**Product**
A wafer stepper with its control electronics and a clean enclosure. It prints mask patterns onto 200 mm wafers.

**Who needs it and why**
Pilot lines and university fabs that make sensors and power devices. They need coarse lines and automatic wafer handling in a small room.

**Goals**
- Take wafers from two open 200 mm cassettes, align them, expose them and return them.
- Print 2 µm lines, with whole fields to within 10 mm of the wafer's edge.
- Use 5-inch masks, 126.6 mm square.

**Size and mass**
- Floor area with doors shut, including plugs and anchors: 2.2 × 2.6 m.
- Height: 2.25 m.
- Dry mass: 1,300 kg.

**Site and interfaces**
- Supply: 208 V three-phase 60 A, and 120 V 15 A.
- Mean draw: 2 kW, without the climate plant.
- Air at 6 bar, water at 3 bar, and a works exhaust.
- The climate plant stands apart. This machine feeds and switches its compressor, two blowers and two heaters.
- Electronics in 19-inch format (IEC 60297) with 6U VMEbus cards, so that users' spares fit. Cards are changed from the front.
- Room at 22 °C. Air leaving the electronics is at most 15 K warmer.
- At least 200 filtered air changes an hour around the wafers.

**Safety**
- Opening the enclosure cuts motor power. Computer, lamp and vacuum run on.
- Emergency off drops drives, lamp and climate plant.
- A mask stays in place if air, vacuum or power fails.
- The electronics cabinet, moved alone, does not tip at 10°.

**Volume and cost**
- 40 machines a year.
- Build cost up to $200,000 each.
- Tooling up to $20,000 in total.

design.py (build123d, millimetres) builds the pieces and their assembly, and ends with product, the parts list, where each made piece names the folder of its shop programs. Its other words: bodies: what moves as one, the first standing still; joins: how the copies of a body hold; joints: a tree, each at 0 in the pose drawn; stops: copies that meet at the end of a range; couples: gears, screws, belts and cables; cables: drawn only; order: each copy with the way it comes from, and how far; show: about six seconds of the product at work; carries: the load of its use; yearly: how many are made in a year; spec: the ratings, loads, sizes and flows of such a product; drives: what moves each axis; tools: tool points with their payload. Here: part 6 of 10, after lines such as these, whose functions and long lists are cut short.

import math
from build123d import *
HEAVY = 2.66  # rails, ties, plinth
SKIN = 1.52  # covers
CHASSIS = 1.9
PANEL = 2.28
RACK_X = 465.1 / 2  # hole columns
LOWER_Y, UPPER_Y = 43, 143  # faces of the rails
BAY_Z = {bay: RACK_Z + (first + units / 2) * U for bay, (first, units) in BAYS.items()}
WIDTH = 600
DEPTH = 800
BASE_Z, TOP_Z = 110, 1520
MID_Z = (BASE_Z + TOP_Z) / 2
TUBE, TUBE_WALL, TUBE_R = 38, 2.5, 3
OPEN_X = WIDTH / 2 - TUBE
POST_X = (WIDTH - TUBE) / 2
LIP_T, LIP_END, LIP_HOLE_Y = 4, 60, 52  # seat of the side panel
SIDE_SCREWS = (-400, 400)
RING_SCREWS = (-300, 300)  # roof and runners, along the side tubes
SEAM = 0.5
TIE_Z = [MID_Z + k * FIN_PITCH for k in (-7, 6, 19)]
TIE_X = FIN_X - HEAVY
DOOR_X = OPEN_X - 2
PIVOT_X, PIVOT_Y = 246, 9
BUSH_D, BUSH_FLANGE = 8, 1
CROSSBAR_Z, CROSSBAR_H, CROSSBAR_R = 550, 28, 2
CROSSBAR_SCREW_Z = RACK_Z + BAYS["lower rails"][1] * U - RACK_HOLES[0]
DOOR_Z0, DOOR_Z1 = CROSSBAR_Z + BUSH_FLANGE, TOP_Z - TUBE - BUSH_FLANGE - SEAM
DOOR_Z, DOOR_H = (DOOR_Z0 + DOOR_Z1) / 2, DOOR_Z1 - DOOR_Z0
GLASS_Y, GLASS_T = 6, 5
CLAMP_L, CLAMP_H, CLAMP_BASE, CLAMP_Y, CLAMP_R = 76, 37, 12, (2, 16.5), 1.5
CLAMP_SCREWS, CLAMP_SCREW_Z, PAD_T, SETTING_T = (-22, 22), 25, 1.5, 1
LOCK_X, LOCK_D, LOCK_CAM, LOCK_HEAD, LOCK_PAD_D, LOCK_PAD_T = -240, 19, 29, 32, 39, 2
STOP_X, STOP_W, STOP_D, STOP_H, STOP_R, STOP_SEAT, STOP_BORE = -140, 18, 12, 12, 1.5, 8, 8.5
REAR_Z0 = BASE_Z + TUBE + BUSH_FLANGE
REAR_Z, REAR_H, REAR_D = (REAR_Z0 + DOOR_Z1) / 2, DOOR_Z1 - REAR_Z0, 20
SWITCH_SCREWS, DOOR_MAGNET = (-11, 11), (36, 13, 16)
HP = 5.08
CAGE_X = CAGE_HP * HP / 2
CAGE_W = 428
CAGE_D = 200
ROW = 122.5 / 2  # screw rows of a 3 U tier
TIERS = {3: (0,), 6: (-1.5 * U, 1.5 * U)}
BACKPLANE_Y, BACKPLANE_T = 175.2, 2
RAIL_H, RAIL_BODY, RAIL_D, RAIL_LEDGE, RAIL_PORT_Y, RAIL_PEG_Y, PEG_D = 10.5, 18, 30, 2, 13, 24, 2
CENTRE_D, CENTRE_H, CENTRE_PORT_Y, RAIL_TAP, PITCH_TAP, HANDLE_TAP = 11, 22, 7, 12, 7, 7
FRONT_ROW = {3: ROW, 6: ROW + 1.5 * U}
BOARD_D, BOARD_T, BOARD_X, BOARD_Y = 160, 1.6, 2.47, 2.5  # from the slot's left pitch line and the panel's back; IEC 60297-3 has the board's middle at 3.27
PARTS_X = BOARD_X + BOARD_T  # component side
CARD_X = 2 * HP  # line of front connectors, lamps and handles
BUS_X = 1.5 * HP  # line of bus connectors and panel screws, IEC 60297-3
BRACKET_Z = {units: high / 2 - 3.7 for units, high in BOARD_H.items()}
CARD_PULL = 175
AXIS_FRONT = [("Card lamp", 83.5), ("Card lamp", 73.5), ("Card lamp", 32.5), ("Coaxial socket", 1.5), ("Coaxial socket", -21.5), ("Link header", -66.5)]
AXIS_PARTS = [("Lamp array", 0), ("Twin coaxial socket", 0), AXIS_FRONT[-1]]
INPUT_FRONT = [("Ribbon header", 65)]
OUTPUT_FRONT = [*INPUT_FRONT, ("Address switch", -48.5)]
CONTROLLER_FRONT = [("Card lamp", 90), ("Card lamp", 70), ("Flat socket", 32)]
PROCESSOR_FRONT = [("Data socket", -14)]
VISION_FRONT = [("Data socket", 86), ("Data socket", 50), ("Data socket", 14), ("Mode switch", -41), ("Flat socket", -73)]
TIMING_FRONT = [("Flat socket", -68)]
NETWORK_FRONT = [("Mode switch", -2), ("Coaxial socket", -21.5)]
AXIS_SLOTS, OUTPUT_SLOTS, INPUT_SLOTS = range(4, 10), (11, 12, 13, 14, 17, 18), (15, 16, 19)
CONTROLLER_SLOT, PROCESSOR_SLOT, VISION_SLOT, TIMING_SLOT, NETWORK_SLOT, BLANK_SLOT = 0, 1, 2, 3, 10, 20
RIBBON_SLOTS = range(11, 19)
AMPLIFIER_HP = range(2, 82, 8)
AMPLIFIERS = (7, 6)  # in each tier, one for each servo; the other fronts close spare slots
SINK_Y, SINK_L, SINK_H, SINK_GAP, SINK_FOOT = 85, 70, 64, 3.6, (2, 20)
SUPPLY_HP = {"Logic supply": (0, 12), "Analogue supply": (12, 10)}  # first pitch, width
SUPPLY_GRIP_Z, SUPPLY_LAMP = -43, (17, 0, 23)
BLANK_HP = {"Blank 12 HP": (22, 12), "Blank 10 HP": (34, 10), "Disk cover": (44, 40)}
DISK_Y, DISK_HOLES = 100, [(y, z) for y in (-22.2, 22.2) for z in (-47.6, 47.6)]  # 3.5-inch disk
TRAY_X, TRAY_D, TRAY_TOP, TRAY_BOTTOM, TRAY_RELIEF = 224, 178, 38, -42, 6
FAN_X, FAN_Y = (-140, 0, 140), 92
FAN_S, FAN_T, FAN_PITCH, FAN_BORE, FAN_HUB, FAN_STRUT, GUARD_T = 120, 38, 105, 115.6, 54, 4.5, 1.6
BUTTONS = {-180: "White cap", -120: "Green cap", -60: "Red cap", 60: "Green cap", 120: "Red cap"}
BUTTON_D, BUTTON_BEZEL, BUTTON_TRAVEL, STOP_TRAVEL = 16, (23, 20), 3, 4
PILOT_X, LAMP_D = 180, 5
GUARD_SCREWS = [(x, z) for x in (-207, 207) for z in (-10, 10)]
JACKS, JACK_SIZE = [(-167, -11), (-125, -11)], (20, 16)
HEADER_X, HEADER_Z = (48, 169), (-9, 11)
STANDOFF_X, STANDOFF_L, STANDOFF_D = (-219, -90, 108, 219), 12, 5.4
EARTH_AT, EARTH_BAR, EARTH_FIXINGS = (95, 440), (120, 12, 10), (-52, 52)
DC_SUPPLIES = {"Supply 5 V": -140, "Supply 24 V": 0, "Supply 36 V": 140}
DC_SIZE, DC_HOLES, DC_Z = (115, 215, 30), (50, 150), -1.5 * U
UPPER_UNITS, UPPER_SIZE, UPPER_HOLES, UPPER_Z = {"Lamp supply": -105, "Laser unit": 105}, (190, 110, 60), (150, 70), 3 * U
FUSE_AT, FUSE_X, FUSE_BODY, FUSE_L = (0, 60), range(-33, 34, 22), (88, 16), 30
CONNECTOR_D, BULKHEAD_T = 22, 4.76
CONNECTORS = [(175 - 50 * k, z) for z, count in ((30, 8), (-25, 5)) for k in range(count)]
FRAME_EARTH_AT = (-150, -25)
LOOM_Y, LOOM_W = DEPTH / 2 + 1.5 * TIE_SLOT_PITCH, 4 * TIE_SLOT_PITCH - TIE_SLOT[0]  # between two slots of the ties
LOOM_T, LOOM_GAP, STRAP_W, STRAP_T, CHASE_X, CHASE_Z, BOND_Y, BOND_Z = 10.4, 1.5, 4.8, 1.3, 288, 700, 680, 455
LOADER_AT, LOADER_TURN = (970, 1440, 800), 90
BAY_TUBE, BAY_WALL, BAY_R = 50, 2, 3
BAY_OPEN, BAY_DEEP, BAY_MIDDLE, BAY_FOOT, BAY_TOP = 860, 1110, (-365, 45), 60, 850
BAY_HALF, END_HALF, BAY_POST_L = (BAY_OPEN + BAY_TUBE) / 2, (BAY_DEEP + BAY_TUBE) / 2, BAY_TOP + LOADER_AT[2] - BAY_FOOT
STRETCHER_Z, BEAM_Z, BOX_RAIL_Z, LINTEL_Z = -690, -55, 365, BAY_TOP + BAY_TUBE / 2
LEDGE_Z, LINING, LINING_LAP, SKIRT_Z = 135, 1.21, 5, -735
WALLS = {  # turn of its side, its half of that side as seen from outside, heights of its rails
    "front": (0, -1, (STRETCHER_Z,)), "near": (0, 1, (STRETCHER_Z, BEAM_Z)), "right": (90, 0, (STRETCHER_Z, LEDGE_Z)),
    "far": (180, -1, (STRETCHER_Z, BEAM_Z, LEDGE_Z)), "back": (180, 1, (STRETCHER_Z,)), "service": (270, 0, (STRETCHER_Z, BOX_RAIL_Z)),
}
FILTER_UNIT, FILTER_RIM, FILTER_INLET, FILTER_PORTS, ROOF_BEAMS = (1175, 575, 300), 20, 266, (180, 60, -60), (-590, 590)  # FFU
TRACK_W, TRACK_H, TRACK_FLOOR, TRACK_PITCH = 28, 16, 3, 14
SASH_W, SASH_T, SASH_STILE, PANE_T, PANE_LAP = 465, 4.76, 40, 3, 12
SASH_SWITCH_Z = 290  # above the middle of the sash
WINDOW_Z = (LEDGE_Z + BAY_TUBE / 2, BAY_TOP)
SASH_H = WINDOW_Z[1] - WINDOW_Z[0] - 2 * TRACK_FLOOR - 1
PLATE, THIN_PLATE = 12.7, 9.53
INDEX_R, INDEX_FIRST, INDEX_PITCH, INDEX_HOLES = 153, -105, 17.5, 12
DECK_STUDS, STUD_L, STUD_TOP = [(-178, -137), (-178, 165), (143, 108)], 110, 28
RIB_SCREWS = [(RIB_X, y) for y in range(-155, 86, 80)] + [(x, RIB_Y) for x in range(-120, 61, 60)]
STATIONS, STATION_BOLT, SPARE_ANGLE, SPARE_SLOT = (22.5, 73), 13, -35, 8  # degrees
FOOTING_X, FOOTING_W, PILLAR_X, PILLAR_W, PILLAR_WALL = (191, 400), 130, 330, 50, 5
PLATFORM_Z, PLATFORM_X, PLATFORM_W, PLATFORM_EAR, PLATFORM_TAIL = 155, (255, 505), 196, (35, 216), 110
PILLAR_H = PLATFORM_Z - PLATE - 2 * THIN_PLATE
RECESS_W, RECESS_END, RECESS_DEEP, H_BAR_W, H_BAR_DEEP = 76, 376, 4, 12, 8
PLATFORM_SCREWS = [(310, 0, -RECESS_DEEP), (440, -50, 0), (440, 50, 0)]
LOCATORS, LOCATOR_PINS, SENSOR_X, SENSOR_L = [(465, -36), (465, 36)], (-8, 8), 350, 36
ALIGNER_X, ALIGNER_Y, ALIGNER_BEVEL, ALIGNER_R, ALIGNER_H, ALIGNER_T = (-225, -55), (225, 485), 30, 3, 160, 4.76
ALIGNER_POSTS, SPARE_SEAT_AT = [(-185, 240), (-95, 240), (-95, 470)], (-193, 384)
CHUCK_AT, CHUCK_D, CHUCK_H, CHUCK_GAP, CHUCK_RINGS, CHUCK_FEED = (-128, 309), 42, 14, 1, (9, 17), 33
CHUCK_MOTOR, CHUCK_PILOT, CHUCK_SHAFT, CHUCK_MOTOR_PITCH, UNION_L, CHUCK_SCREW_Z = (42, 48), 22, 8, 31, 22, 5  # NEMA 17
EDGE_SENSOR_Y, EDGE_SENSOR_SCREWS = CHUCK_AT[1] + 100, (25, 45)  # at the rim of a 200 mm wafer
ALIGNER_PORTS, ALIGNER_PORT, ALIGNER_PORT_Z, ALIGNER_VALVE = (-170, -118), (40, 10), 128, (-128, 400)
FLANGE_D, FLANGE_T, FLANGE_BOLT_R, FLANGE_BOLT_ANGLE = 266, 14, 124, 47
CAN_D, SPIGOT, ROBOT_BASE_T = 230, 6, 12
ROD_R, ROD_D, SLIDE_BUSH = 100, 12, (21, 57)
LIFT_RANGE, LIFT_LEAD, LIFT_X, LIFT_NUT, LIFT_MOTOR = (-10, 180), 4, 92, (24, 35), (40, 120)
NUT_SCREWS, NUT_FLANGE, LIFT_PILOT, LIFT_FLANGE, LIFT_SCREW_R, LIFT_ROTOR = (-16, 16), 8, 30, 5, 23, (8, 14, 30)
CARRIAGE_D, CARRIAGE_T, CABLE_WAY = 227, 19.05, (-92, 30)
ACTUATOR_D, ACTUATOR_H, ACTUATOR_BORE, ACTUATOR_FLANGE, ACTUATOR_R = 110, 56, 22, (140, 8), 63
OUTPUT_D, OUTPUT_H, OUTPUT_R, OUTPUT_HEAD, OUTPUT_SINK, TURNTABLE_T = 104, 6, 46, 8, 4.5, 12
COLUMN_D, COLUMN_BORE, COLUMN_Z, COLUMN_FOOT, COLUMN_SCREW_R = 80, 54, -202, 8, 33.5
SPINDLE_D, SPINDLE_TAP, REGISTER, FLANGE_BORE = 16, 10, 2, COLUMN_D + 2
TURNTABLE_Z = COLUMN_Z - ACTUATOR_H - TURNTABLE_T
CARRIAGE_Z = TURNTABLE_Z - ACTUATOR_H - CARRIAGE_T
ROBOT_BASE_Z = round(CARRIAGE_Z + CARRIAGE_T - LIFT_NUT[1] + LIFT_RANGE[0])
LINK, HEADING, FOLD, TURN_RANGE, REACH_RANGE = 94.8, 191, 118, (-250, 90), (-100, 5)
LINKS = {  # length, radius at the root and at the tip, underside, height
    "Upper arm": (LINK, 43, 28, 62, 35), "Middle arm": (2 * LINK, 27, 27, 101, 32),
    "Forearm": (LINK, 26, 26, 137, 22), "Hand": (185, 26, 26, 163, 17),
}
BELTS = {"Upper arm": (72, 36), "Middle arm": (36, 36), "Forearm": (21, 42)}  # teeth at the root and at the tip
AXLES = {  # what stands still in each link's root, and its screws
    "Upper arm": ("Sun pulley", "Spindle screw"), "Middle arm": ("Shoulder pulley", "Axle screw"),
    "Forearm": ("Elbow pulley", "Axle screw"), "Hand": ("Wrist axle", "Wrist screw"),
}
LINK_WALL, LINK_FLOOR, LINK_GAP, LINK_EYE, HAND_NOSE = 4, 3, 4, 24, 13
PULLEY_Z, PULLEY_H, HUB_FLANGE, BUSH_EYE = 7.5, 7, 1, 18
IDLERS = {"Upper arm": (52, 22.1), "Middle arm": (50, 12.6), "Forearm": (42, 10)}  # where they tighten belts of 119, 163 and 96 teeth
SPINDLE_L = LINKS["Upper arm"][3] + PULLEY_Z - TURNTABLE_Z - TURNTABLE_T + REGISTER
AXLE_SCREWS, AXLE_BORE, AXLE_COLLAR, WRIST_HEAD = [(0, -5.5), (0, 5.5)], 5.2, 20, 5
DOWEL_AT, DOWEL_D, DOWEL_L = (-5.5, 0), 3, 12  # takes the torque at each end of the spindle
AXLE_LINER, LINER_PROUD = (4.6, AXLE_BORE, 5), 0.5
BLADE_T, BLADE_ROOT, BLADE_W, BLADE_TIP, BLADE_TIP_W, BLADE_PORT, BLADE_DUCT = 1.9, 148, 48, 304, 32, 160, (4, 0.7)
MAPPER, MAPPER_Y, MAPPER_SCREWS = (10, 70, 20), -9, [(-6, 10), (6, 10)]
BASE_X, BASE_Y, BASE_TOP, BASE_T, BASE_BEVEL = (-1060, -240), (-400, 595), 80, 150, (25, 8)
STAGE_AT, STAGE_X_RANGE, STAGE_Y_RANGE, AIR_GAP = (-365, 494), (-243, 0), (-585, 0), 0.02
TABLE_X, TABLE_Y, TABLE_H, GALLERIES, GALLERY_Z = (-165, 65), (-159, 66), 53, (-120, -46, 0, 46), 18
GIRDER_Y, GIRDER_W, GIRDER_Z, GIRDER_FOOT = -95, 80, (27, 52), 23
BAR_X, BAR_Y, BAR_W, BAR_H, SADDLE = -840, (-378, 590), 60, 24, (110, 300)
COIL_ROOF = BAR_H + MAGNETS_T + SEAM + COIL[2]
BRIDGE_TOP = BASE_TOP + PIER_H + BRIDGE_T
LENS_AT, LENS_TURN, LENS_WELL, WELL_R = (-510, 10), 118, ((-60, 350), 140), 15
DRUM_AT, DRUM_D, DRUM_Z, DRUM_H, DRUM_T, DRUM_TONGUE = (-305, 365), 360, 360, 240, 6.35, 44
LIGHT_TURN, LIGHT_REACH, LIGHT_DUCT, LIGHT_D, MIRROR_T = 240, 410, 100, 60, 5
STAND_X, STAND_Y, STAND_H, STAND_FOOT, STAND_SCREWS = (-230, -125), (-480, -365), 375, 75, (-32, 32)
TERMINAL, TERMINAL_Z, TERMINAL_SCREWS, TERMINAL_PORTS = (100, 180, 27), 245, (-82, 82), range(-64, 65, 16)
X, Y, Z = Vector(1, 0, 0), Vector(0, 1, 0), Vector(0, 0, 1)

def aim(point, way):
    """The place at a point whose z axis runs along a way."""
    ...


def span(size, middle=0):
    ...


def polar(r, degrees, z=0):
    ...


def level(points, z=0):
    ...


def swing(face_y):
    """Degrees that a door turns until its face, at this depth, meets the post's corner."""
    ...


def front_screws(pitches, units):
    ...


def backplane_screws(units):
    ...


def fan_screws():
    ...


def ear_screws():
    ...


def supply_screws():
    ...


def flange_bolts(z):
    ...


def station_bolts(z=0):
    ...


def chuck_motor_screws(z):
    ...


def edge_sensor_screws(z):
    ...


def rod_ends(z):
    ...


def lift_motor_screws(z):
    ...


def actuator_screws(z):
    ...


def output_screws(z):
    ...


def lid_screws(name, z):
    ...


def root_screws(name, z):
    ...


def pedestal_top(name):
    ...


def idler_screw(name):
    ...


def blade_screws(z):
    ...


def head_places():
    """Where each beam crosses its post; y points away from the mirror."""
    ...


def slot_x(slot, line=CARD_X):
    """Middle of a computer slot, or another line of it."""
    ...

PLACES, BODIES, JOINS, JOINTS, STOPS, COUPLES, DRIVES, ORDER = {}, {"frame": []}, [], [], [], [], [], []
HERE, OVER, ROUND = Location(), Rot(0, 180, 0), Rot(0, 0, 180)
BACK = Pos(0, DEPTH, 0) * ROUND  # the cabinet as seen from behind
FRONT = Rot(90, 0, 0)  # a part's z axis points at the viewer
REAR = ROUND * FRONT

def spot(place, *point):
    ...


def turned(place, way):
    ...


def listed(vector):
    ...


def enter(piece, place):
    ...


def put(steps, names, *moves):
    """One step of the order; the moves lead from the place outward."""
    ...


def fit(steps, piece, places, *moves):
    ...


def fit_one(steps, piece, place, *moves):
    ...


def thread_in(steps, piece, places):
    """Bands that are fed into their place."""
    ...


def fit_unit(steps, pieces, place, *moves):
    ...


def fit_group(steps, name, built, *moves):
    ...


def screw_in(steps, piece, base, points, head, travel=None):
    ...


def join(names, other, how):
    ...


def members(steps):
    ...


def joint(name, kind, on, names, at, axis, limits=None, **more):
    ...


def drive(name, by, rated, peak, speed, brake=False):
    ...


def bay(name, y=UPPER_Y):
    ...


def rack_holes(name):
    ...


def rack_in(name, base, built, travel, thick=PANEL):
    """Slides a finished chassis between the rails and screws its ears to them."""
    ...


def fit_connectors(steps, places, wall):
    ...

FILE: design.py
def lay_fan_tray(name):
    base, steps = bay(name), []
    fit_one(steps, "Fan tray", base)
    fans = [base * Pos(x, FAN_Y, TRAY_TOP - CHASSIS) * OVER for x in FAN_X]
    for place in fans:
        frame, rotor = fit_unit(steps, ["Fan frame", "Fan rotor"], place, Z * -90)
        fan = f"fan {len(DRIVES) + 1}"
        joint(fan, "hinge", "frame", [rotor], place.position, -Z)
        drive(fan, (frame, rotor), 0.015, 0.03, 2800 * 6)
    screw_in(steps, "Fan screw", base, [(x, y, TRAY_TOP - CHASSIS - FAN_T - GUARD_T) for x, y in fan_screws()], -Z)
    fit_one(steps, "Fan grille", base, Y * -20)
    fit(steps, "Fan ear", [base * Pos(0, -PANEL / 2, 0) * hand * Pos(RACK_X, 0, 0) for hand in (HERE, ROUND)], Y * -20)
    screw_in(steps, "Small screw", base, [(x, -PANEL, z) for x, z in ear_screws()], -Y)
    rack_in(name, base, steps, 350)


def lay_cage(name, side, guide, slots):
    """Side plates, rails and guides; slots are each guide's first pitch, height of the middle, and units."""
    base, steps = bay(name), []
    behind = Pos(0, BACKPLANE_Y, 0) * ROUND
    decks = [(z, up, Pos(0, 0, z) * (HERE if up > 0 else OVER) * Pos(0, 0, -FRONT_ROW[high])) for z, high in sorted({s[1:] for s in slots}) for up in (1, -1)]
    fit_one(steps, side, base * OVER * Pos(CAGE_W / 2, 0, 0))
    places = [base * end * deck for _, _, deck in decks for end in (HERE, behind)]
    rails = fit(steps, "Cage rail", places, X * 30)
    ports = [spot(place, 0, RAIL_PORT_Y, 0) for place in places]
    if slots[0][2] == 6:
        fit_one(steps, "Centre rail", base * behind, X * 30)
        ports.append(spot(base * behind, 0, CENTRE_PORT_Y, 0))
    screw_in(steps, "Rail screw", Pos(-CAGE_W / 2 - PANEL, 0, 0), ports, -X)
    fit_one(steps, side, base * Pos(CAGE_W / 2, 0, 0), X * 30)
    screw_in(steps, "Rail screw", Pos(CAGE_W / 2 + PANEL, 0, 0), ports, X)
    for k, (z, up, _) in enumerate(decks):
        seats = [base * Pos(first * HP - CAGE_X, BACKPLANE_Y / 2, z) * Rot(90 - 90 * up, 0, 0) * Pos(0, 0, RAIL_H / 2 - FRONT_ROW[high]) for first, tier, high in slots if tier == z]
        join(fit(steps, guide, seats, Z * up * 10, Y * -CAGE_D), rails[2 * k], "press")
    return steps


def fit_backplane(steps, piece, base, units):
    rear = base * Pos(0, BACKPLANE_Y + BACKPLANE_T, 0)
    fit_one(steps, piece, rear * FRONT, Y * 50)
    screw_in(steps, "Cage screw", rear, [(x, 0, z) for x, z in backplane_screws(units)], Y)


def plug_in(name, base, steps, pitches, units, moves=False):
    """Slides a module home and screws its panel down."""
    fit_group(ORDER, name, steps, Y * -350)
    points = [(x, -PANEL, z) for x, z in front_screws(pitches, units)]
    screws = screw_in(ORDER, "Cage screw", base, points, -Y)
    if moves:
        undone = {f"{name} screw {k}": 13 * 360 for k in range(1, len(screws) + 1)}
        for (screw_joint, turns), screw, point in zip(undone.items(), screws, points):
            joint(screw_joint, "screw", "frame", [screw], spot(base, *point), -Y, [0, turns], pitch=0.45, comes_out=True)
        joint(name, "slide", "frame", members(steps), spot(base, BOARD_X, 0, 0), -Y, [0, CARD_PULL], comes_out=True, after={"front lock": 90, "front door": 110, **undone})


def build_card(base, board, panel, units, parts=()):
    """A catalogue card comes with its parts and brackets on."""
    steps, line = [], base * Pos(CARD_X, 0, 0)
    soldered = [*[(f"Card holder {units}U", 0)] * board.endswith("board"), *parts]
    board = fit_one(steps, board, base * Pos(BOARD_X, BOARD_Y, 0) * Plane.YZ.location)
    names = put(steps, [enter(part, line * Pos(0, 0, z)) for part, z in soldered], X * 20)
    join(names, board, "solder")  # a holder's plugs are soldered, and its brackets riveted
    if units == 3:
        join([fit_one(steps, "Heat sink", base * Pos(PARTS_X, SINK_Y, 0), X * 20)], board, "solder")
    fit_one(steps, panel, base, Y * -30)
    return steps, names[len(soldered) - len(parts):]


def lay_amplifiers():
    base = bay("amplifiers")
    slots = [(first, z, 3) for z in TIERS[6] for first in AMPLIFIER_HP]
    cage = lay_cage("amplifiers", "Tall cage side", "Guide mat", slots[::len(AMPLIFIER_HP)])
    for z in TIERS[6]:
        fit_backplane(cage, "Amplifier backplane", base * Pos(0, 0, z), 3)
    rack_in("amplifiers", base, cage, 350)
    for k, (first, z, _) in enumerate(slots, 1):
        card = base * Pos(first * HP - CAGE_X, 0, z)
        if AMPLIFIER_HP.index(first) < AMPLIFIERS[z > 0]:
            steps, _ = build_card(card, "Amplifier board", "Amplifier panel", 3)
            plug_in(f"amplifier {k}", card, steps, 8, 3, k in (4, 16))
        else:
            fit_blank("Amplifier panel", card, 8, 3)
    for hand in (HERE, OVER):
        fit_blank("Blank 2 HP", base * hand * Pos(-CAGE_X, 0, 0), 2, 6)


def fit_blank(piece, base, pitches, units):
    fit_one(ORDER, piece, base, Y * -160)
    screw_in(ORDER, "Cage screw", base, [(x, -PANEL, z) for x, z in front_screws(pitches, units)], -Y)


CARDS = {  # slot: board, panel, what passes the panel, handles
    CONTROLLER_SLOT: ("Controller card", "Controller front", CONTROLLER_FRONT, None),
    PROCESSOR_SLOT: ("Processor card", "Processor front", PROCESSOR_FRONT, "Black card handle"),
    VISION_SLOT: ("Vision card", "Vision front", VISION_FRONT, None),
    TIMING_SLOT: ("Timing card", "Timing front", TIMING_FRONT, None),
    NETWORK_SLOT: ("Network card", "Network front", NETWORK_FRONT, None),
    **{slot: ("Axis board", "Axis panel", AXIS_PARTS, "Card handle") for slot in AXIS_SLOTS},
    **{slot: ("Input output board", "Output panel", OUTPUT_FRONT, "Card handle") for slot in OUTPUT_SLOTS},
    **{slot: ("Input output board", "Input panel", INPUT_FRONT, "Card handle") for slot in INPUT_SLOTS},
}
CARD_PLUGS = {"Data socket": "Data plug", "Coaxial socket": "Coaxial plug"}


def lay_computer():
    """Gives the headers that the ribbon harness plugs into."""
    base, fronts = bay("computer"), {}
    cage = lay_cage("computer", "Tall cage side", "Guide mat", [(0, 0, 6)])
    fit_backplane(cage, "Computer backplane", base, 6)
    rack_in("computer", base, cage, 350)
    for slot, (board, panel, parts, handle) in sorted(CARDS.items()):
        card = base * Pos(slot_x(slot) - CARD_X, 0, 0)
        steps, fronts[slot] = build_card(card, board, panel, 6, parts if board.endswith("board") else ())
        if handle:
            fit(steps, handle, [card * Pos(CARD_X, -PANEL, 0) * end * Pos(0, 0, -BRACKET_Z[6]) for end in (HERE, OVER)], Y * -20)
        plug_in("timing card" if slot == TIMING_SLOT else f"card {slot + 1}", card, steps, 4, 6, slot == TIMING_SLOT)
    fit_blank("Blank 4 HP", base * Pos(slot_x(BLANK_SLOT) - CARD_X, 0, 0), 4, 6)
    for slot, (board, _, parts, _) in sorted(CARDS.items()):
        for part, z in parts:
            if part in CARD_PLUGS:
                join([fit_one(ORDER, CARD_PLUGS[part], base * Pos(slot_x(slot), -PANEL, z), Y * -160)], f"{board}-1", "press")
    link = fit_one(ORDER, "Link ribbon", base * Pos(slot_x(AXIS_SLOTS[0]), 0, AXIS_FRONT[-1][1]), Y * -160)
    join([fronts[slot][-1] for slot in AXIS_SLOTS], link, "press")
    return [fronts[slot][0] for slot in RIBBON_SLOTS]


def lay_plug_in_supplies():
    base = bay("plug-in supplies")
    cage = lay_cage("plug-in supplies", "Low cage side", "Card guide", [(first, 0, 3) for first, _ in SUPPLY_HP.values()])
    lines = [first * HP + BUS_X - CAGE_X for first, _ in SUPPLY_HP.values()]
    fit(cage, "Supply socket", [base * Pos(x, BACKPLANE_Y, 0) for x in lines], Y * 50)
    screw_in(cage, "Cage screw", base, [(x, BACKPLANE_Y + BACKPLANE_T, z) for x in lines for z in (-ROW, ROW)], Y)
    disk = base * Pos(CAGE_W / 2, DISK_Y, 0)
    fit_one(cage, "Disk", disk, Y * 200)
    screw_in(cage, "Small screw", disk, [(PANEL, y, z) for y, z in DISK_HOLES], X)
    rack_in("plug-in supplies", base, cage, 350)
    for name, (first, pitches) in SUPPLY_HP.items():
        module, steps = base * Pos(first * HP - CAGE_X, 0, 0), []
        put(steps, [enter(name, module), enter(name + " handle", module * Pos(pitches * HP / 2, -PANEL, SUPPLY_GRIP_Z))])
        plug_in(name.lower(), module, steps, pitches, 3)
    for name, (first, pitches) in BLANK_HP.items():
        fit_blank(name, base * Pos(first * HP - CAGE_X, 0, 0), pitches, 3)


def lay_interface(card_headers):
    base, steps, built = bay("interface"), [], []
    panel = fit_one(steps, "Interface panel", base)
    join(fit(steps, "Standoff", [base * aim((x, -PANEL, 0), Y) for x in STANDOFF_X], Y * -20), panel, "press")
    rear = base * Pos(0, STANDOFF_L - PANEL + BOARD_T, 0)
    board = fit_one(built, "Interface board", rear * FRONT)
    headers = fit(built, "Panel header", [base * Pos(x, 0, 0) for x in HEADER_X], Y * -20)
    jacks = fit(built, "Network jack", [base * Pos(x, 0, z) for x, z in JACKS], Y * -20)
    join(headers + jacks, board, "solder")
    fit_group(steps, "interface board", built, Y * 40)
    screw_in(steps, "Small screw", rear, [(x, 0, 0) for x in STANDOFF_X], Y)
    rack_in("interface", base, steps, 200)
    join(card_headers + headers, fit_one(ORDER, "Ribbon harness", HERE, Y * -160), "press")


def lay_control_panel():
    base, steps = bay("control"), []
    panel = fit_one(steps, "Control panel", base)
    for name, (x, cap) in zip(("reset", "start", "stop", "motors on", "motors off", "emergency off"), [*BUTTONS.items(), (0, "Emergency stop head")]):
        place = base * Pos(x, -PANEL, 0) * FRONT
        body, head = fit_unit(steps, ["Button body" if x else "Emergency stop body", cap], place, Y * -45)
        fit_one(steps, "Button nut", base * aim((x, 0, 0), Y), Y * 40)
        joint(name, "slide", "frame", [head], place.position, Y, [0, BUTTON_TRAVEL if x else STOP_TRAVEL], holds_by=[head, body])
    join([fit_one(steps, "Amber lamp", base * Pos(PILOT_X, -PANEL, 0) * FRONT, Y * -25)], panel, "press")
    fit_one(steps, "Button guard", base, Y * 50)
    screw_in(steps, "Small screw", base, [(x, -PANEL, z) for x, z in GUARD_SCREWS], -Y)
    rack_in("control", base, steps, 220)


SUPPLIES, BULKHEAD = BACK * bay("supplies"), BACK * bay("connectors")
FRAME_EARTH = BULKHEAD * Pos(FRAME_EARTH_AT[0], 0, FRAME_EARTH_AT[1]) * REAR
FUSES = SUPPLIES * Pos(FUSE_AT[0], -PANEL, FUSE_AT[1]) * FRONT


def lay_rear_panels():
    steps = []
    plate = fit_one(steps, "Supply plate", SUPPLIES)
    join([fit_one(steps, "Fuse strip", FUSES, Y * 50)], plate, "snap")
    put(steps, [enter(name, SUPPLIES * Pos(x, 0, z) * REAR) for units, z in ((DC_SUPPLIES, DC_Z), (UPPER_UNITS, UPPER_Z)) for name, x in units.items()], Y * -30)
    screw_in(steps, "Chassis screw", SUPPLIES, [(x, -PANEL, z) for x, z in supply_screws()], -Y)
    rack_in("supplies", SUPPLIES, steps, 200)
    steps = []
    fit_one(steps, "Connector panel", BULKHEAD)
    fit(steps, "Circular connector", [BULKHEAD * Pos(x, -BULKHEAD_T, z) * FRONT for x, z in CONNECTORS], Y * 30)
    fit_one(steps, "Earth bar", FRAME_EARTH, Y * -30)
    screw_in(steps, "Earth screw", FRAME_EARTH, [(x, 0, EARTH_BAR[2]) for x in EARTH_FIXINGS], Z)
    rack_in("connectors", BULKHEAD, steps, 100, BULKHEAD_T)


def tie_looms():
    places = [Pos(0, LOOM_Y, z) * hand * Pos(TIE_X, 0, 0) for hand in (HERE, OVER) for z in TIE_Z]
    for k, strap in enumerate(thread_in(ORDER, "Cable tie", places), 1):
        join([strap], f"Tie-{k}", "tie")


def hang_door(name, base, steps, lock, grip_length, low, face_y, seats, post, stop):
    """Fits the lock, hangs the door on two shoulder screws, and names its joints."""
    out, kind = turned(base, -Y), name.capitalize()
    barrel = fit_one(steps, f"{kind} lock barrel", lock, out * 40)
    fit_one(steps, "Lock nut", lock * aim((0, 0, -grip_length), -Z), out * -30)
    for seat, z, way in zip(seats, (low - BUSH_FLANGE, TOP_Z - TUBE), (Z, -Z)):
        join([fit_one(ORDER, "Pivot bush", base * aim((PIVOT_X, PIVOT_Y, z), way), way * 10)], seat, "press")
    buffer = fit_one(ORDER, "Door stop", stop, Z * 20)
    fit_one(ORDER, "Rail screw", stop * Pos(0, 0, STOP_SEAT), Z * 20, out * 150)
    door = f"{name} door"
    fit_group(ORDER, door, steps, out * 60)
    pins = [screw_in(ORDER, "Pivot screw", base, [(PIVOT_X, PIVOT_Y, z)], way, 50)[0] for z, way in ((low, -Z), (DOOR_Z1, Z))]
    turning = fit_unit(ORDER, [f"{kind} lock plug"], lock, out * -85, Z * 70, turned(base, -X) * 120)
    ORDER[-1]["turn"] = {"at": listed(lock.position), "axis": listed(out), "angle": 90}  # goes in unlocked
    leaf = members(steps) + pins
    joint(door, "hinge", "frame", leaf, spot(base, PIVOT_X, PIVOT_Y, low), Z, [0, swing(face_y)], after={f"{name} lock": 90}, holds_by="hand")
    joint(f"{name} lock", "hinge", door, turning, lock.position, out, [0, 90], holds_by=[turning[0], barrel])
    STOPS.append({"joint": door, "at": 0, "between": [leaf[0], buffer]})
    STOPS.append({"joint": door, "at": swing(face_y), "between": post})


DOOR_EARTH = BACK * Pos(PIVOT_X - 30, SKIN, BAY_Z["connectors"] - 140) * REAR

def lay_doors():
    vent = bay("vent", LOWER_Y)
    fit_one(ORDER, "Vent panel", vent, Y * -60)
    screw_in(ORDER, "Rack screw", vent, [(x, -PANEL, z) for x, z in rack_holes("vent")], -Y)
    crossbar = fit_one(ORDER, "Crossbar", Pos(0, 0, CROSSBAR_Z), Y * -60)
    screw_in(ORDER, "Rack screw", HERE, [(x, LOWER_Y - HEAVY, CROSSBAR_SCREW_Z) for x in (-RACK_X, RACK_X)], -Y)
    steps, middle = [], DOOR_X - CLAMP_L / 2
    glass = fit_one(steps, "Door glass", Pos(0, GLASS_Y, DOOR_Z))
    rows = (DOOR_Z0 + CLAMP_SCREW_Z, DOOR_Z1 - CLAMP_SCREW_Z)
    for y, way in ((GLASS_Y - PAD_T, -Y), (GLASS_Y + GLASS_T, Y)):
        join(fit(steps, "Hinge pad", [Pos(middle, y, z) for z in rows], way * 10), glass, "glue")  # self-adhesive
    join([fit_one(steps, "Setting strip", Pos(middle, GLASS_Y + GLASS_T / 2, DOOR_Z0 + CLAMP_BASE), Z * -20)], glass, "glue")
    for piece, z, way in (("Lower hinge clamp", DOOR_Z0, -Z), ("Upper hinge clamp", DOOR_Z1, Z)):
        fit_one(steps, piece, Pos(PIVOT_X, 0, z), way * 50)
    screw_in(steps, "Set screw", HERE, [(middle + x, GLASS_Y + GLASS_T + PAD_T + 5, z) for x in CLAMP_SCREWS for z in rows], Y, 10)  # 0.3 N m
    for y, way in ((GLASS_Y, -Y), (GLASS_Y + GLASS_T, Y)):
        fit_one(steps, "Lock pad", aim((LOCK_X, y, DOOR_Z), way), way * 10)
    hang_door("front", HERE, steps, Pos(LOCK_X, GLASS_Y - LOCK_PAD_T, DOOR_Z) * FRONT, GLASS_T + 2 * LOCK_PAD_T, DOOR_Z0, CLAMP_Y[0],
              (crossbar, "Cross tube-2"), ["Lower hinge clamp-1", "Post-1"], Pos(STOP_X, GLASS_Y + GLASS_T + STOP_D / 2, CROSSBAR_Z))
    switch = BACK * Pos(0, REAR_D + STOP_D / 2, TOP_Z - TUBE) * OVER
    fit_one(ORDER, "Door switch", switch, Z * -20)
    screw_in(ORDER, "Rail screw", switch, [(x, 0, STOP_SEAT) for x in SWITCH_SCREWS], Z, 150)
    steps = []
    door = fit_one(steps, "Rear door", BACK * Pos(0, 0, REAR_Z))
    join([fit_one(steps, "Stiffener", BACK * Pos(0, SKIN, REAR_Z) * REAR * Rot(0, 0, 90), Y * -30), fit_one(steps, "Earth tab", DOOR_EARTH, Y * -30)], door, "weld")  # spot welded
    for z, way in ((REAR_Z0 + SKIN, Z), (DOOR_Z1 - SKIN, -Z)):
        join([fit_one(steps, "Clinch nut", BACK * aim((PIVOT_X, PIVOT_Y, z), way), way * 10)], door, "press")
    join([fit_one(steps, "Door magnet", BACK * Pos(0, SKIN, TOP_Z - TUBE - 14) * REAR, Y * -30)], door, "glue")
    hang_door("rear", BACK, steps, BACK * Pos(LOCK_X, 0, REAR_Z) * FRONT, SKIN, REAR_Z0, 0,
              ("Cross tube-1", "Cross tube-3"), [door, "Post-3"], BACK * Pos(SWITCH_SCREWS[0], REAR_D + STOP_D / 2, BASE_Z + TUBE))


SIDE_EARTHS = [aim((side * (WIDTH / 2 - SKIN), BOND_Y, BOND_Z), X * -side) for side in (1, -1)]
ROOF_EARTH = aim((OPEN_X - 12, BOND_Y, TOP_Z), -Z)


def lay_covers():
    for name, hand, tab in zip(("right", "left"), (HERE, BACK), SIDE_EARTHS):
        side, out, steps = hand * Pos(WIDTH / 2, DEPTH / 2, MID_Z), turned(hand, X), []
        panel = fit_one(steps, "Side panel", side)
        hat = fit_one(steps, "Stiffener", side * Plane((-SKIN, 0, 0), Y, -X).location, out * -30)
        join([hat, fit_one(steps, "Earth tab", tab, out * -30)], panel, "weld")  # spot welded
        fit_group(ORDER, f"{name} side", steps, out * 40)
        screw_in(ORDER, "Cover screw", side, [(0, y, z) for y in span(DEPTH - 2 * LIP_HOLE_Y) for z in SIDE_SCREWS], X)
    roof, steps = Pos(0, DEPTH / 2, TOP_Z), []
    sheet = fit_one(steps, "Roof", roof)
    join([fit_one(steps, "Earth tab", ROOF_EARTH, Z * -30)], sheet, "weld")  # spot welded
    fit_group(ORDER, "roof", steps, Z * 30)
    screw_in(ORDER, "Frame screw", roof, [(x, y, SKIN) for x in (-POST_X, POST_X) for y in RING_SCREWS], Z)


LOADER = Pos(*LOADER_AT) * Rot(0, 0, LOADER_TURN)
RIGHT, AWAY = turned(LOADER, X), turned(LOADER, Y)  # as seen from the chamber's doors
OUT_OF_BAY = AWAY * -1200
CEILING = LOADER * Pos(*BAY_MIDDLE, BAY_TOP + BAY_TUBE)


def wall(name, z, x=0, y=0):
    """A place in a wall of the chamber, as seen from outside."""
    turn, half, _ = WALLS[name]
    return LOADER * Pos(*BAY_MIDDLE) * Rot(0, 0, turn) * Pos(x + half * BAY_HALF, y - (END_HALF if half else 2 * BAY_HALF), z)


def lay_bay():
    """Stainless tube, TIG welded and ground flush; the sheets are stitched on."""
    lefts = [wall(name, 0, -BAY_HALF if half else -END_HALF) for name, (_, half, _) in WALLS.items()]
    posts = put(ORDER, [enter("Shelf post" if name == "back" else "Bay post", left * Pos(0, 0, BAY_TOP - BAY_POST_L / 2) * Rot(0, 90, 0)) for name, left in zip(WALLS, lefts)], Z * 50)
    for foot, post in zip(fit(ORDER, "Bay foot", [left * Pos(0, 0, -LOADER_AT[2]) for left in lefts], Z * -30), posts):
        join([foot], post, "press")
    rails = {}
    for k, (name, (_, half, heights)) in enumerate(WALLS.items()):
        for z in heights:
            rails[name, z] = fit_one(ORDER, "Bay rail" if half else "End rail", wall(name, z), turned(wall(name, 0), Y) * 80)
        if half < 1:
            lintel = fit_one(ORDER, {"front": "Door lintel", "far": "Bay lintel"}.get(name, "End lintel"), wall(name, LINTEL_Z, -half * BAY_HALF) * ROUND, Z * 80)
            join([posts[k]], lintel, "weld")
        rails[name, LINTEL_Z] = lintel
        join([rails[name, z] for z in heights], posts[k], "weld")
        join([rails[name, z] for z in (*heights, LINTEL_Z)], posts[k - 5], "weld")
    for beam in fit(ORDER, "End rail", [CEILING * Pos(x, 0, -BAY_TUBE / 2) * Rot(0, 0, 90) for x in ROOF_BEAMS], Z * 80):
        join([rails["near", LINTEL_Z], rails["far", LINTEL_Z]], beam, "weld")
    for piece, studs in (("Inner beam", DECK_STUDS[:2]), ("Outer beam", DECK_STUDS[2:])):
        beam = fit_one(ORDER, piece, LOADER * Pos(studs[0][0], BAY_MIDDLE[1], BEAM_Z) * Rot(0, 0, 90), Z * 80)
        join([rails["near", BEAM_Z], rails["far", BEAM_Z], *fit(ORDER, "Deck stud", [LOADER * Pos(*at, STUD_TOP) for at in studs], Z * 120)], beam, "weld")
    for piece, name, heights, how in (
        ("End panel", "right", (STRETCHER_Z, LEDGE_Z), "weld"), ("Bay panel", "far", (STRETCHER_Z, LEDGE_Z), "weld"), ("Back wall", "back", (STRETCHER_Z, LINTEL_Z), "weld"),
        ("Service wall", "service", (STRETCHER_Z, BOX_RAIL_Z, LINTEL_Z), "weld"), ("End pane", "right", (LEDGE_Z, LINTEL_Z), "glue"),
    ):
        place = wall(name, 0, y=-BAY_TUBE / 2) * FRONT
        join([rails[name, z] for z in heights], fit_one(ORDER, piece, place, turned(place, Z) * 10, Z * BAY_POST_L), how)
    steps, switches, slide = [], {}, BAY_OPEN - SASH_W
    join([fit_one(steps, "Window track", wall("far", WINDOW_Z[0]))], rails["far", LEDGE_Z], "glue")  # acrylic foam tape
    for name, hand, (shut, opened) in (("outer sash", HERE, posts[3:5]), ("inner sash", ROUND, posts[4:2:-1])):
        place, built = wall("far", WINDOW_Z[0] + TRACK_FLOOR + SASH_H / 2) * hand * Pos(-slide / 2, (SASH_T - TRACK_PITCH) / 2, 0) * FRONT, []
        sash = fit_one(built, "Sash", place)
        join([fit_one(built, "Window pane", place * Pos(0, 0, SASH_T), turned(place, Z) * 20)], sash, "glue")  # like all panes, on elastic glazing tape
        stile = place * Pos((DOOR_MAGNET[1] - SASH_W) / 2, SASH_SWITCH_Z, SASH_T) * Rot(0, 0, 90)
        join([fit_one(built, "Door magnet", stile * Pos(0, -DOOR_MAGNET[1] - 1, 0), turned(place, Z) * 20)], sash, "glue")
        switches[shut] = stile * Pos(0, 0, 2)
        fit_group(steps, name, built, Z * 30)
        joint(name, "slide", "frame", members(built), place.position, turned(place, X), [0, slide])
        STOPS.extend({"joint": name, "at": at, "between": [sash, post]} for at, post in ((0, shut), (slide, opened)))
    join([fit_one(steps, "Window track", wall("far", BAY_TOP) * OVER, Z * 30)], rails["far", LINTEL_Z], "glue")
    fit_group(ORDER, "window", steps, AWAY * 60)
    for post, place in switches.items():
        join([fit_one(ORDER, "Sash switch", place, turned(place, Z) * 100, Z * 150)], post, "glue")


def bolt_down(base, piece, points):
    fit(ORDER, piece, [base * Pos(at) for at in level(points, THIN_PLATE)], Z * 250, OUT_OF_BAY)


def lay_deck():
    steps = []
    fit(ORDER, "Foot nut", [LOADER * aim(at, -Z) for at in level(DECK_STUDS, -PLATE)], Z * 60)
    fit_one(steps, "Deck", LOADER)
    fit_one(steps, "Deck rib", LOADER * Pos(0, 0, -PLATE), Z * -30)
    screw_in(steps, "Rib screw", LOADER, level(RIB_SCREWS), Z)
    fit_group(ORDER, "deck", steps, Z * 60)
    fit(ORDER, "Foot nut", [LOADER * Pos(*at) for at in DECK_STUDS], Z * 60)
    for k, turn in enumerate(STATIONS, 1):
        base, steps = LOADER * Rot(0, 0, turn), []
        top = base * Pos(0, 0, PLATFORM_Z)
        footing = fit_one(steps, "Station footing", base)
        pillar = fit_one(steps, "Station pillar", base * Pos(PILLAR_X + PILLAR_W, 0, THIN_PLATE) * Rot(0, 0, 90), Z * 30)
        join([footing, fit_one(steps, "Station head", base * Pos(0, 0, THIN_PLATE + PILLAR_H), Z * 30)], pillar, "weld")
        platform = fit_one(steps, "Cassette platform", top, Z * 30)
        screw_in(steps, "Platform screw", top, PLATFORM_SCREWS, Z)
        join(fit(steps, "Cassette locator", [top * Pos(*at) for at in LOCATORS], Z * 20), platform, "press")
        fit_one(steps, "Cassette sensor", top * Pos(SENSOR_X, 0, -RECESS_DEEP), Z * 50)
        fit_one(steps, "Sensor nut", top * aim((SENSOR_X, 0, -PLATE - THIN_PLATE), -Z), Z * -25, turned(base, -X) * 60)
        fit_group(ORDER, f"station {k}", steps, Z * 60)
    spare, steps = LOADER * Rot(0, 0, SPARE_ANGLE), []
    bracket = fit_one(steps, "Spare bracket", spare)
    join([fit_one(steps, "Library foot", spare * Pos(0, 0, THIN_PLATE), Z * 30)], bracket, "weld")
    fit_group(ORDER, "library foot", steps, Z * 60)
    bolt_down(spare, "Index bolt", [(INDEX_R, 0)])
    for turn, aside in zip((*STATIONS, SPARE_ANGLE), (60, -10, 60)):
        base = LOADER * Rot(0, 0, turn)
        fit_one(ORDER, "Nut bar", base * Pos(0, 0, -PLATE), turned(base, X) * aside, Z * -300, OUT_OF_BAY)
        bolt_down(base, "Station bolt", station_bolts())


CHUCK = LOADER * Pos(*CHUCK_AT, ALIGNER_H)
EDGE_SENSOR = LOADER * Pos(CHUCK_AT[0], EDGE_SENSOR_Y, ALIGNER_H + ALIGNER_T)
VALVES = [LOADER * Pos(*ALIGNER_VALVE, -PLATE), LOADER * Pos(0, 0, ROBOT_BASE_Z - ROBOT_BASE_T)]


def lay_aligner():
    fit_one(ORDER, "Vacuum valve", VALVES[0], Z * -30)
    fit(ORDER, "Aligner post", [LOADER * Pos(*at) for at in ALIGNER_POSTS], Z * 30, RIGHT * -500, OUT_OF_BAY)
    steps = []
    case = fit_one(steps, "Aligner case", LOADER)
    join([fit_one(steps, "Aligner side", LOADER * Plane((ALIGNER_X[0], sum(ALIGNER_Y) / 2, ALIGNER_H / 2), Y, X).location, RIGHT * -30)], case, "weld")
    join([fit_one(steps, "Aligner lead", LOADER * Pos(0, ALIGNER_Y[0], 0) * FRONT, AWAY * -30)], case, "press")
    fit_group(ORDER, "aligner case", steps, Z * 170, RIGHT * -250)
    steps = []
    fit_one(steps, "Aligner top", LOADER * Pos(0, 0, ALIGNER_H))
    motor = fit_unit(steps, ["Chuck motor", "Chuck shaft"], CHUCK, Z * -30)
    screw_in(steps, "Motor screw", CHUCK, chuck_motor_screws(ALIGNER_T), Z)
    screw_in(steps, "Small screw", LOADER * Pos(*SPARE_SEAT_AT, ALIGNER_H), chuck_motor_screws(ALIGNER_T), Z)
    seat = CHUCK * Pos(0, 0, ALIGNER_T + CHUCK_GAP)
    turning = [motor[1], fit_one(steps, "Aligner chuck", seat, Z * 30), *screw_in(steps, "Set screw", seat, [(CHUCK_SHAFT / 2 - SEAM + 5, 0, CHUCK_SCREW_Z)], X, 20)]
    fit_one(steps, "Edge sensor", EDGE_SENSOR, Z * 30)
    screw_in(steps, "Rail screw", EDGE_SENSOR, edge_sensor_screws(-ALIGNER_T), -Z)
    fit_group(ORDER, "aligner top", steps, Z * 100)
    screw_in(ORDER, "Cover screw", LOADER, level(ALIGNER_POSTS, ALIGNER_H + ALIGNER_T), Z)
    joint("chuck", "hinge", "frame", turning, CHUCK.position, Z)
    drive("chuck", motor, 0.1, 0.3, 720)


ROBOT_BASE, CARRIAGE, TURNTABLE = (LOADER * Pos(0, 0, z) for z in (ROBOT_BASE_Z, CARRIAGE_Z + CARRIAGE_T, TURNTABLE_Z + TURNTABLE_T))
LIFT_DRIVE, ROBOT_PORT = ROBOT_BASE * Pos(LIFT_X, 0, -ROBOT_BASE_T), ROBOT_BASE * aim((CABLE_WAY[0], 0, -ROBOT_BASE_T), -Z)
ARM_JOINTS = dict(zip(LINKS, ("reach", "shoulder", "elbow", "wrist")))
ARM, root = {}, Vector()
for (link, (length, _, _, underside, _)), fold in zip(LINKS.items(), (FOLD, -FOLD, FOLD, 0)):
    ARM[link], root = LOADER * Pos(root + Z * underside) * Rot(0, 0, HEADING + fold), root + polar(length, HEADING + fold)


def fit_actuator(steps, seat, turn=HERE):
    """Gives what stays with the seat, and the output."""
    case, output = put(steps, [enter("Actuator case", seat), enter("Actuator output", seat * turn)], Z * 400)
    return [case, *screw_in(steps, "Drive screw", seat, actuator_screws(ACTUATOR_FLANGE[1]), Z)], output


def lay_robot_body(steps):
    """Gives what turns with the spindle, and with the column."""
    nut_seat, built = CARRIAGE * Pos(LIFT_X, 0, 0), []
    fit_one(steps, "Robot base", ROBOT_BASE)
    fit_connectors(steps, [ROBOT_PORT], ROBOT_BASE_T)
    fit_one(steps, "Vacuum valve", VALVES[1], Z * -30)
    fit(steps, "Guide rod", [ROBOT_BASE * Pos(at) for at in rod_ends(0)], Z * 30)
    screw_in(steps, "Rod foot screw", ROBOT_BASE, rod_ends(-ROBOT_BASE_T), -Z)
    carriage = fit_one(built, "Carriage", CARRIAGE * Pos(0, 0, -CARRIAGE_T))
    join(fit(built, "Slide bush", [CARRIAGE * Pos(at) for at in rod_ends(-SLIDE_BUSH[1] / 2)[::2]], Z * 40), carriage, "press")
    fit_group(steps, "carriage", built, Z * 400)
    screw, nut = fit_unit(steps, ["Lift screw", "Lift nut"], nut_seat, Z * 100)
    lifted = [*members(built), nut, *screw_in(steps, "Drive screw", nut_seat, [(0, y, NUT_FLANGE) for y in NUT_SCREWS], Z)]
    motor = fit_unit(steps, ["Lift motor", "Lift rotor"], LIFT_DRIVE, Z * -40)
    join([screw], motor[1], "clamp")  # the cone clamp in the motor's hollow shaft
    screw_in(steps, "Drive screw", LIFT_DRIVE, lift_motor_screws(-LIFT_FLANGE), -Z)
    turn_case, turn_output = fit_actuator(steps, CARRIAGE)
    built, table = [], TURNTABLE * Pos(0, 0, -TURNTABLE_T)
    fit_one(built, "Turntable", table)
    fit_one(built, "Spindle", TURNTABLE * Pos(0, 0, -REGISTER), Z * 20)
    dowels = [fit_one(built, "Dowel", TURNTABLE * Pos(*DOWEL_AT, z - REGISTER - DOWEL_L / 2), way * 30) for z, way in ((0, -Z), (SPINDLE_L, Z))]
    join(dowels, "Spindle-1", "press")
    screw_in(built, "Spindle screw", table, level(AXLE_SCREWS), -Z)
    fit_group(steps, "turntable", built, Z * 30)
    turning = [turn_output, *members(built), *screw_in(steps, "Drive screw", TURNTABLE, output_screws(-OUTPUT_SINK), Z)]
    folded_in = Rot(0, 0, HEADING + FOLD)
    reach_case, reach_output = fit_actuator(steps, TURNTABLE, folded_in)
    foot = LOADER * Pos(0, 0, COLUMN_Z) * folded_in
    reaching = [reach_output, fit_one(steps, "Robot column", foot, Z * 300), *screw_in(steps, "Drive screw", foot, output_screws(COLUMN_FOOT), Z)]
    fit_one(steps, "Robot can", ROBOT_BASE * Pos(0, 0, -SPIGOT), Z * 460)
    fit_one(steps, "Robot flange", LOADER, Z * 100)
    screw_in(steps, "Rod head screw", LOADER, rod_ends(FLANGE_T), Z)
    joint("lift", "slide", "frame", lifted + turn_case, LOADER.position, Z, list(LIFT_RANGE))
    joint("lift screw", "hinge", "frame", [screw, motor[1]], LIFT_DRIVE.position, Z)
    STOPS.extend({"joint": "lift", "at": at, "between": [nut, screw]} for at in LIFT_RANGE)
    COUPLES.append({"follows": "lift screw", "drive": "lift", "ratio": -360 / LIFT_LEAD, "between": [screw, nut], "unit": True})
    # The ratings are those of motors and gears; at their amplifiers' 3 A the lift gives 420 N, and turn and reach 17 N m
    drive("lift", motor, 450, 1200, 200, brake=True)  # 0.32 N m at 3000 rpm
    drive("turn", (turn_case[0], turn_output), 12, 34, 240)
    drive("reach", (reach_case[0], reach_output), 12, 34, 240)
    return turning + reach_case, reaching


def lay_robot():
    steps, on, limits = [], "turn", list(REACH_RANGE)
    turning, carried = lay_robot_body(steps)
    joint("turn", "hinge", "lift", turning, LOADER.position, Z, list(TURN_RANGE))
    for (link, place), name, tip, bend in zip(ARM.items(), ARM_JOINTS.values(), ("Shoulder", "Elbow", "Wrist", None), (-2, 2, -1, 0)):
        length, _, _, _, high = LINKS[link]
        built = []
        tray = fit_one(built if tip else steps, link, place, Z * 30)
        if tip:
            idler = place * Pos(*IDLERS[link])
            pin, roller = put(built, [enter("Idler pin", idler), enter("Idler roller", idler * Pos(0, 0, PULLEY_Z))], Z * 40)
            carried += [pin, *screw_in(built, "Hub screw", place, [idler_screw(link)], -Z)]
            fit_group(steps, link.lower(), built, Z * 30)
        carried += [tray, *screw_in(steps, "Hub screw", place, root_screws(link, LINK_FLOOR), Z)]
        joint(name, "hinge", on, carried, place.position, Z, limits)
        if on == "turn":
            carried += fit(steps, "Spindle bush", [place * Pos(0, 0, LINK_FLOOR)], Z * 40)
            join(carried[-1:], tray, "press")
        axle = fit_one(steps, AXLES[link][0], LOADER * Pos(0, 0, LINKS[link][3]) if on == "turn" else pedestal, Z * 50)
        seat = PULLEY_Z + PULLEY_H if tip else WRIST_HEAD
        BODIES[on] += [axle, *screw_in(steps, AXLES[link][1], PLACES[AXLES[link][0]][0], level(AXLE_SCREWS, seat), Z)]
        liner = fit_one(steps, "Axle liner", PLACES[AXLES[link][0]][0] * aim((0, 0, seat + LINER_PROUD), -Z), Z * 40)
        join([liner], axle, "glue")
        BODIES[on].append(liner)
        if tip:
            built, far, ratio = [], place * Pos(length, 0, 0), -BELTS[link][0] / BELTS[link][1]
            belt = fit_one(steps, f"{link} belt", place * Pos(0, 0, PULLEY_Z + SEAM), Z * 40)
            hub = fit_one(built, f"{tip} hub", far * Rot(0, 0, bend * FOLD))
            outer, inner = fit_unit(built, ["Outer ring", "Inner ring"], far * Pos(0, 0, pedestal_top(link)), Z * 20)
            join([outer], hub, "press")
            fit_group(steps, f"{tip.lower()} hub", built, Z * 50)
            COUPLES.append({"follows": tip.lower(), "drive": name, "ratio": ratio, "between": [hub, axle], "belt": belt, "planet": True})
            joint(f"{link.lower()} idler", "hinge", name, [roller], idler.position, Z)
            carried += [belt, inner]
            limits = sorted(ratio * limit for limit in limits)
        carried += [fit_one(steps, f"{link} lid", place * Pos(0, 0, high - LINING), Z * 30), *screw_in(steps, "Lid screw", place, lid_screws(link, high), Z)]
        if tip:
            on, carried, pedestal = name, [hub, outer], far * Pos(0, 0, high + LINK_GAP)
    hand, nose = ARM["Hand"], ARM["Hand"] * Pos(LINKS["Hand"][0], 0, 0)
    blade, foil = fit_one(steps, "End effector", hand, Z * -15), fit_one(steps, "Duct foil", hand, Z * -15)
    join([foil], blade, "glue")  # self-adhesive
    carried += [blade, foil, *screw_in(steps, "Small screw", hand, blade_screws(-BLADE_T), -Z), fit_one(steps, "Mapper", nose, Z * 30)]
    carried += screw_in(steps, "Spindle screw", nose, [(MAPPER[0], y, z) for y, z in MAPPER_SCREWS], X)
    fit_group(ORDER, "robot", steps, Z * 560, AWAY * -800)
    screw_in(ORDER, "Flange screw", LOADER, flange_bolts(FLANGE_T), Z)


STAGE = LOADER * Pos(*STAGE_AT, BASE_TOP + AIR_GAP)
GIRDER = STAGE * Pos(BAR_X - STAGE_AT[0], GIRDER_Y, 0)
COILS = {"X": STAGE * Pos(sum(TABLE_X) / 2, GIRDER_Y, BAR_H), "Y": GIRDER * Pos(0, 0, COIL_ROOF) * Rot(0, 180, 90)}
LENS = LOADER * Pos(*LENS_AT, BRIDGE_TOP) * Rot(0, 0, LENS_TURN)
DRUM = LOADER * Pos(*DRUM_AT, DRUM_Z)
LIGHT_ARM = DRUM * Pos(0, 0, DRUM_H) * Rot(0, 0, LIGHT_TURN)
LAMP_SEAT, LIGHT_WAY = DRUM * Pos(0, 0, -DRUM_T), LIGHT_ARM * Pos(LIGHT_REACH / 2, 0, DRUM_T)
STAND = LOADER * Pos(STAND_X[1], sum(STAND_Y) / 2, BEAM_Z + BAY_TUBE / 2)
PNEUMATICS = STAND * Plane((0, 0, TERMINAL_Z), Y, X).location


def fit_fittings(steps, base, points, way):
    return screw_in(steps, "Push fitting", base, points, way, 10)


def fit_elbows(steps, base, points, way, outlets):
    return fit(steps, "Elbow fitting", [base * Plane(point, out, way).location for point, out in zip(points, outlets)], turned(base, way) * 10)


def fit_laser_head(steps, stone, k, hand):
    """The post is turned until the beam comes back from its mirror, and then potted in epoxy."""
    place, built = LOADER * head_places()[k], []
    post = fit_one(built, "Head post", place * hand)
    fit_one(built, "Laser head", place * aim((0, 0, 0), Y), turned(place, Y) * 40)
    fit_group(steps, f"laser head {k + 1}", built, turned(hand, Z) * 80)
    join([post], stone, "glue")


def fit_linear_motor(steps, axis, track):
    magnets, forcer = put(steps, [enter(f"{axis} magnets", track), enter("Motor coil", COILS[axis])], Z * 60)
    drive(f"stage {axis.lower()}", (magnets, forcer), 25, 75, 300)
    return magnets, forcer


def fit_inserts(steps, stone, base, d, mouths, way):
    join(fit(steps, f"Insert M{d}", [base * aim(mouth, way) for mouth in mouths], turned(base, way) * -60), stone, "glue")  # epoxy
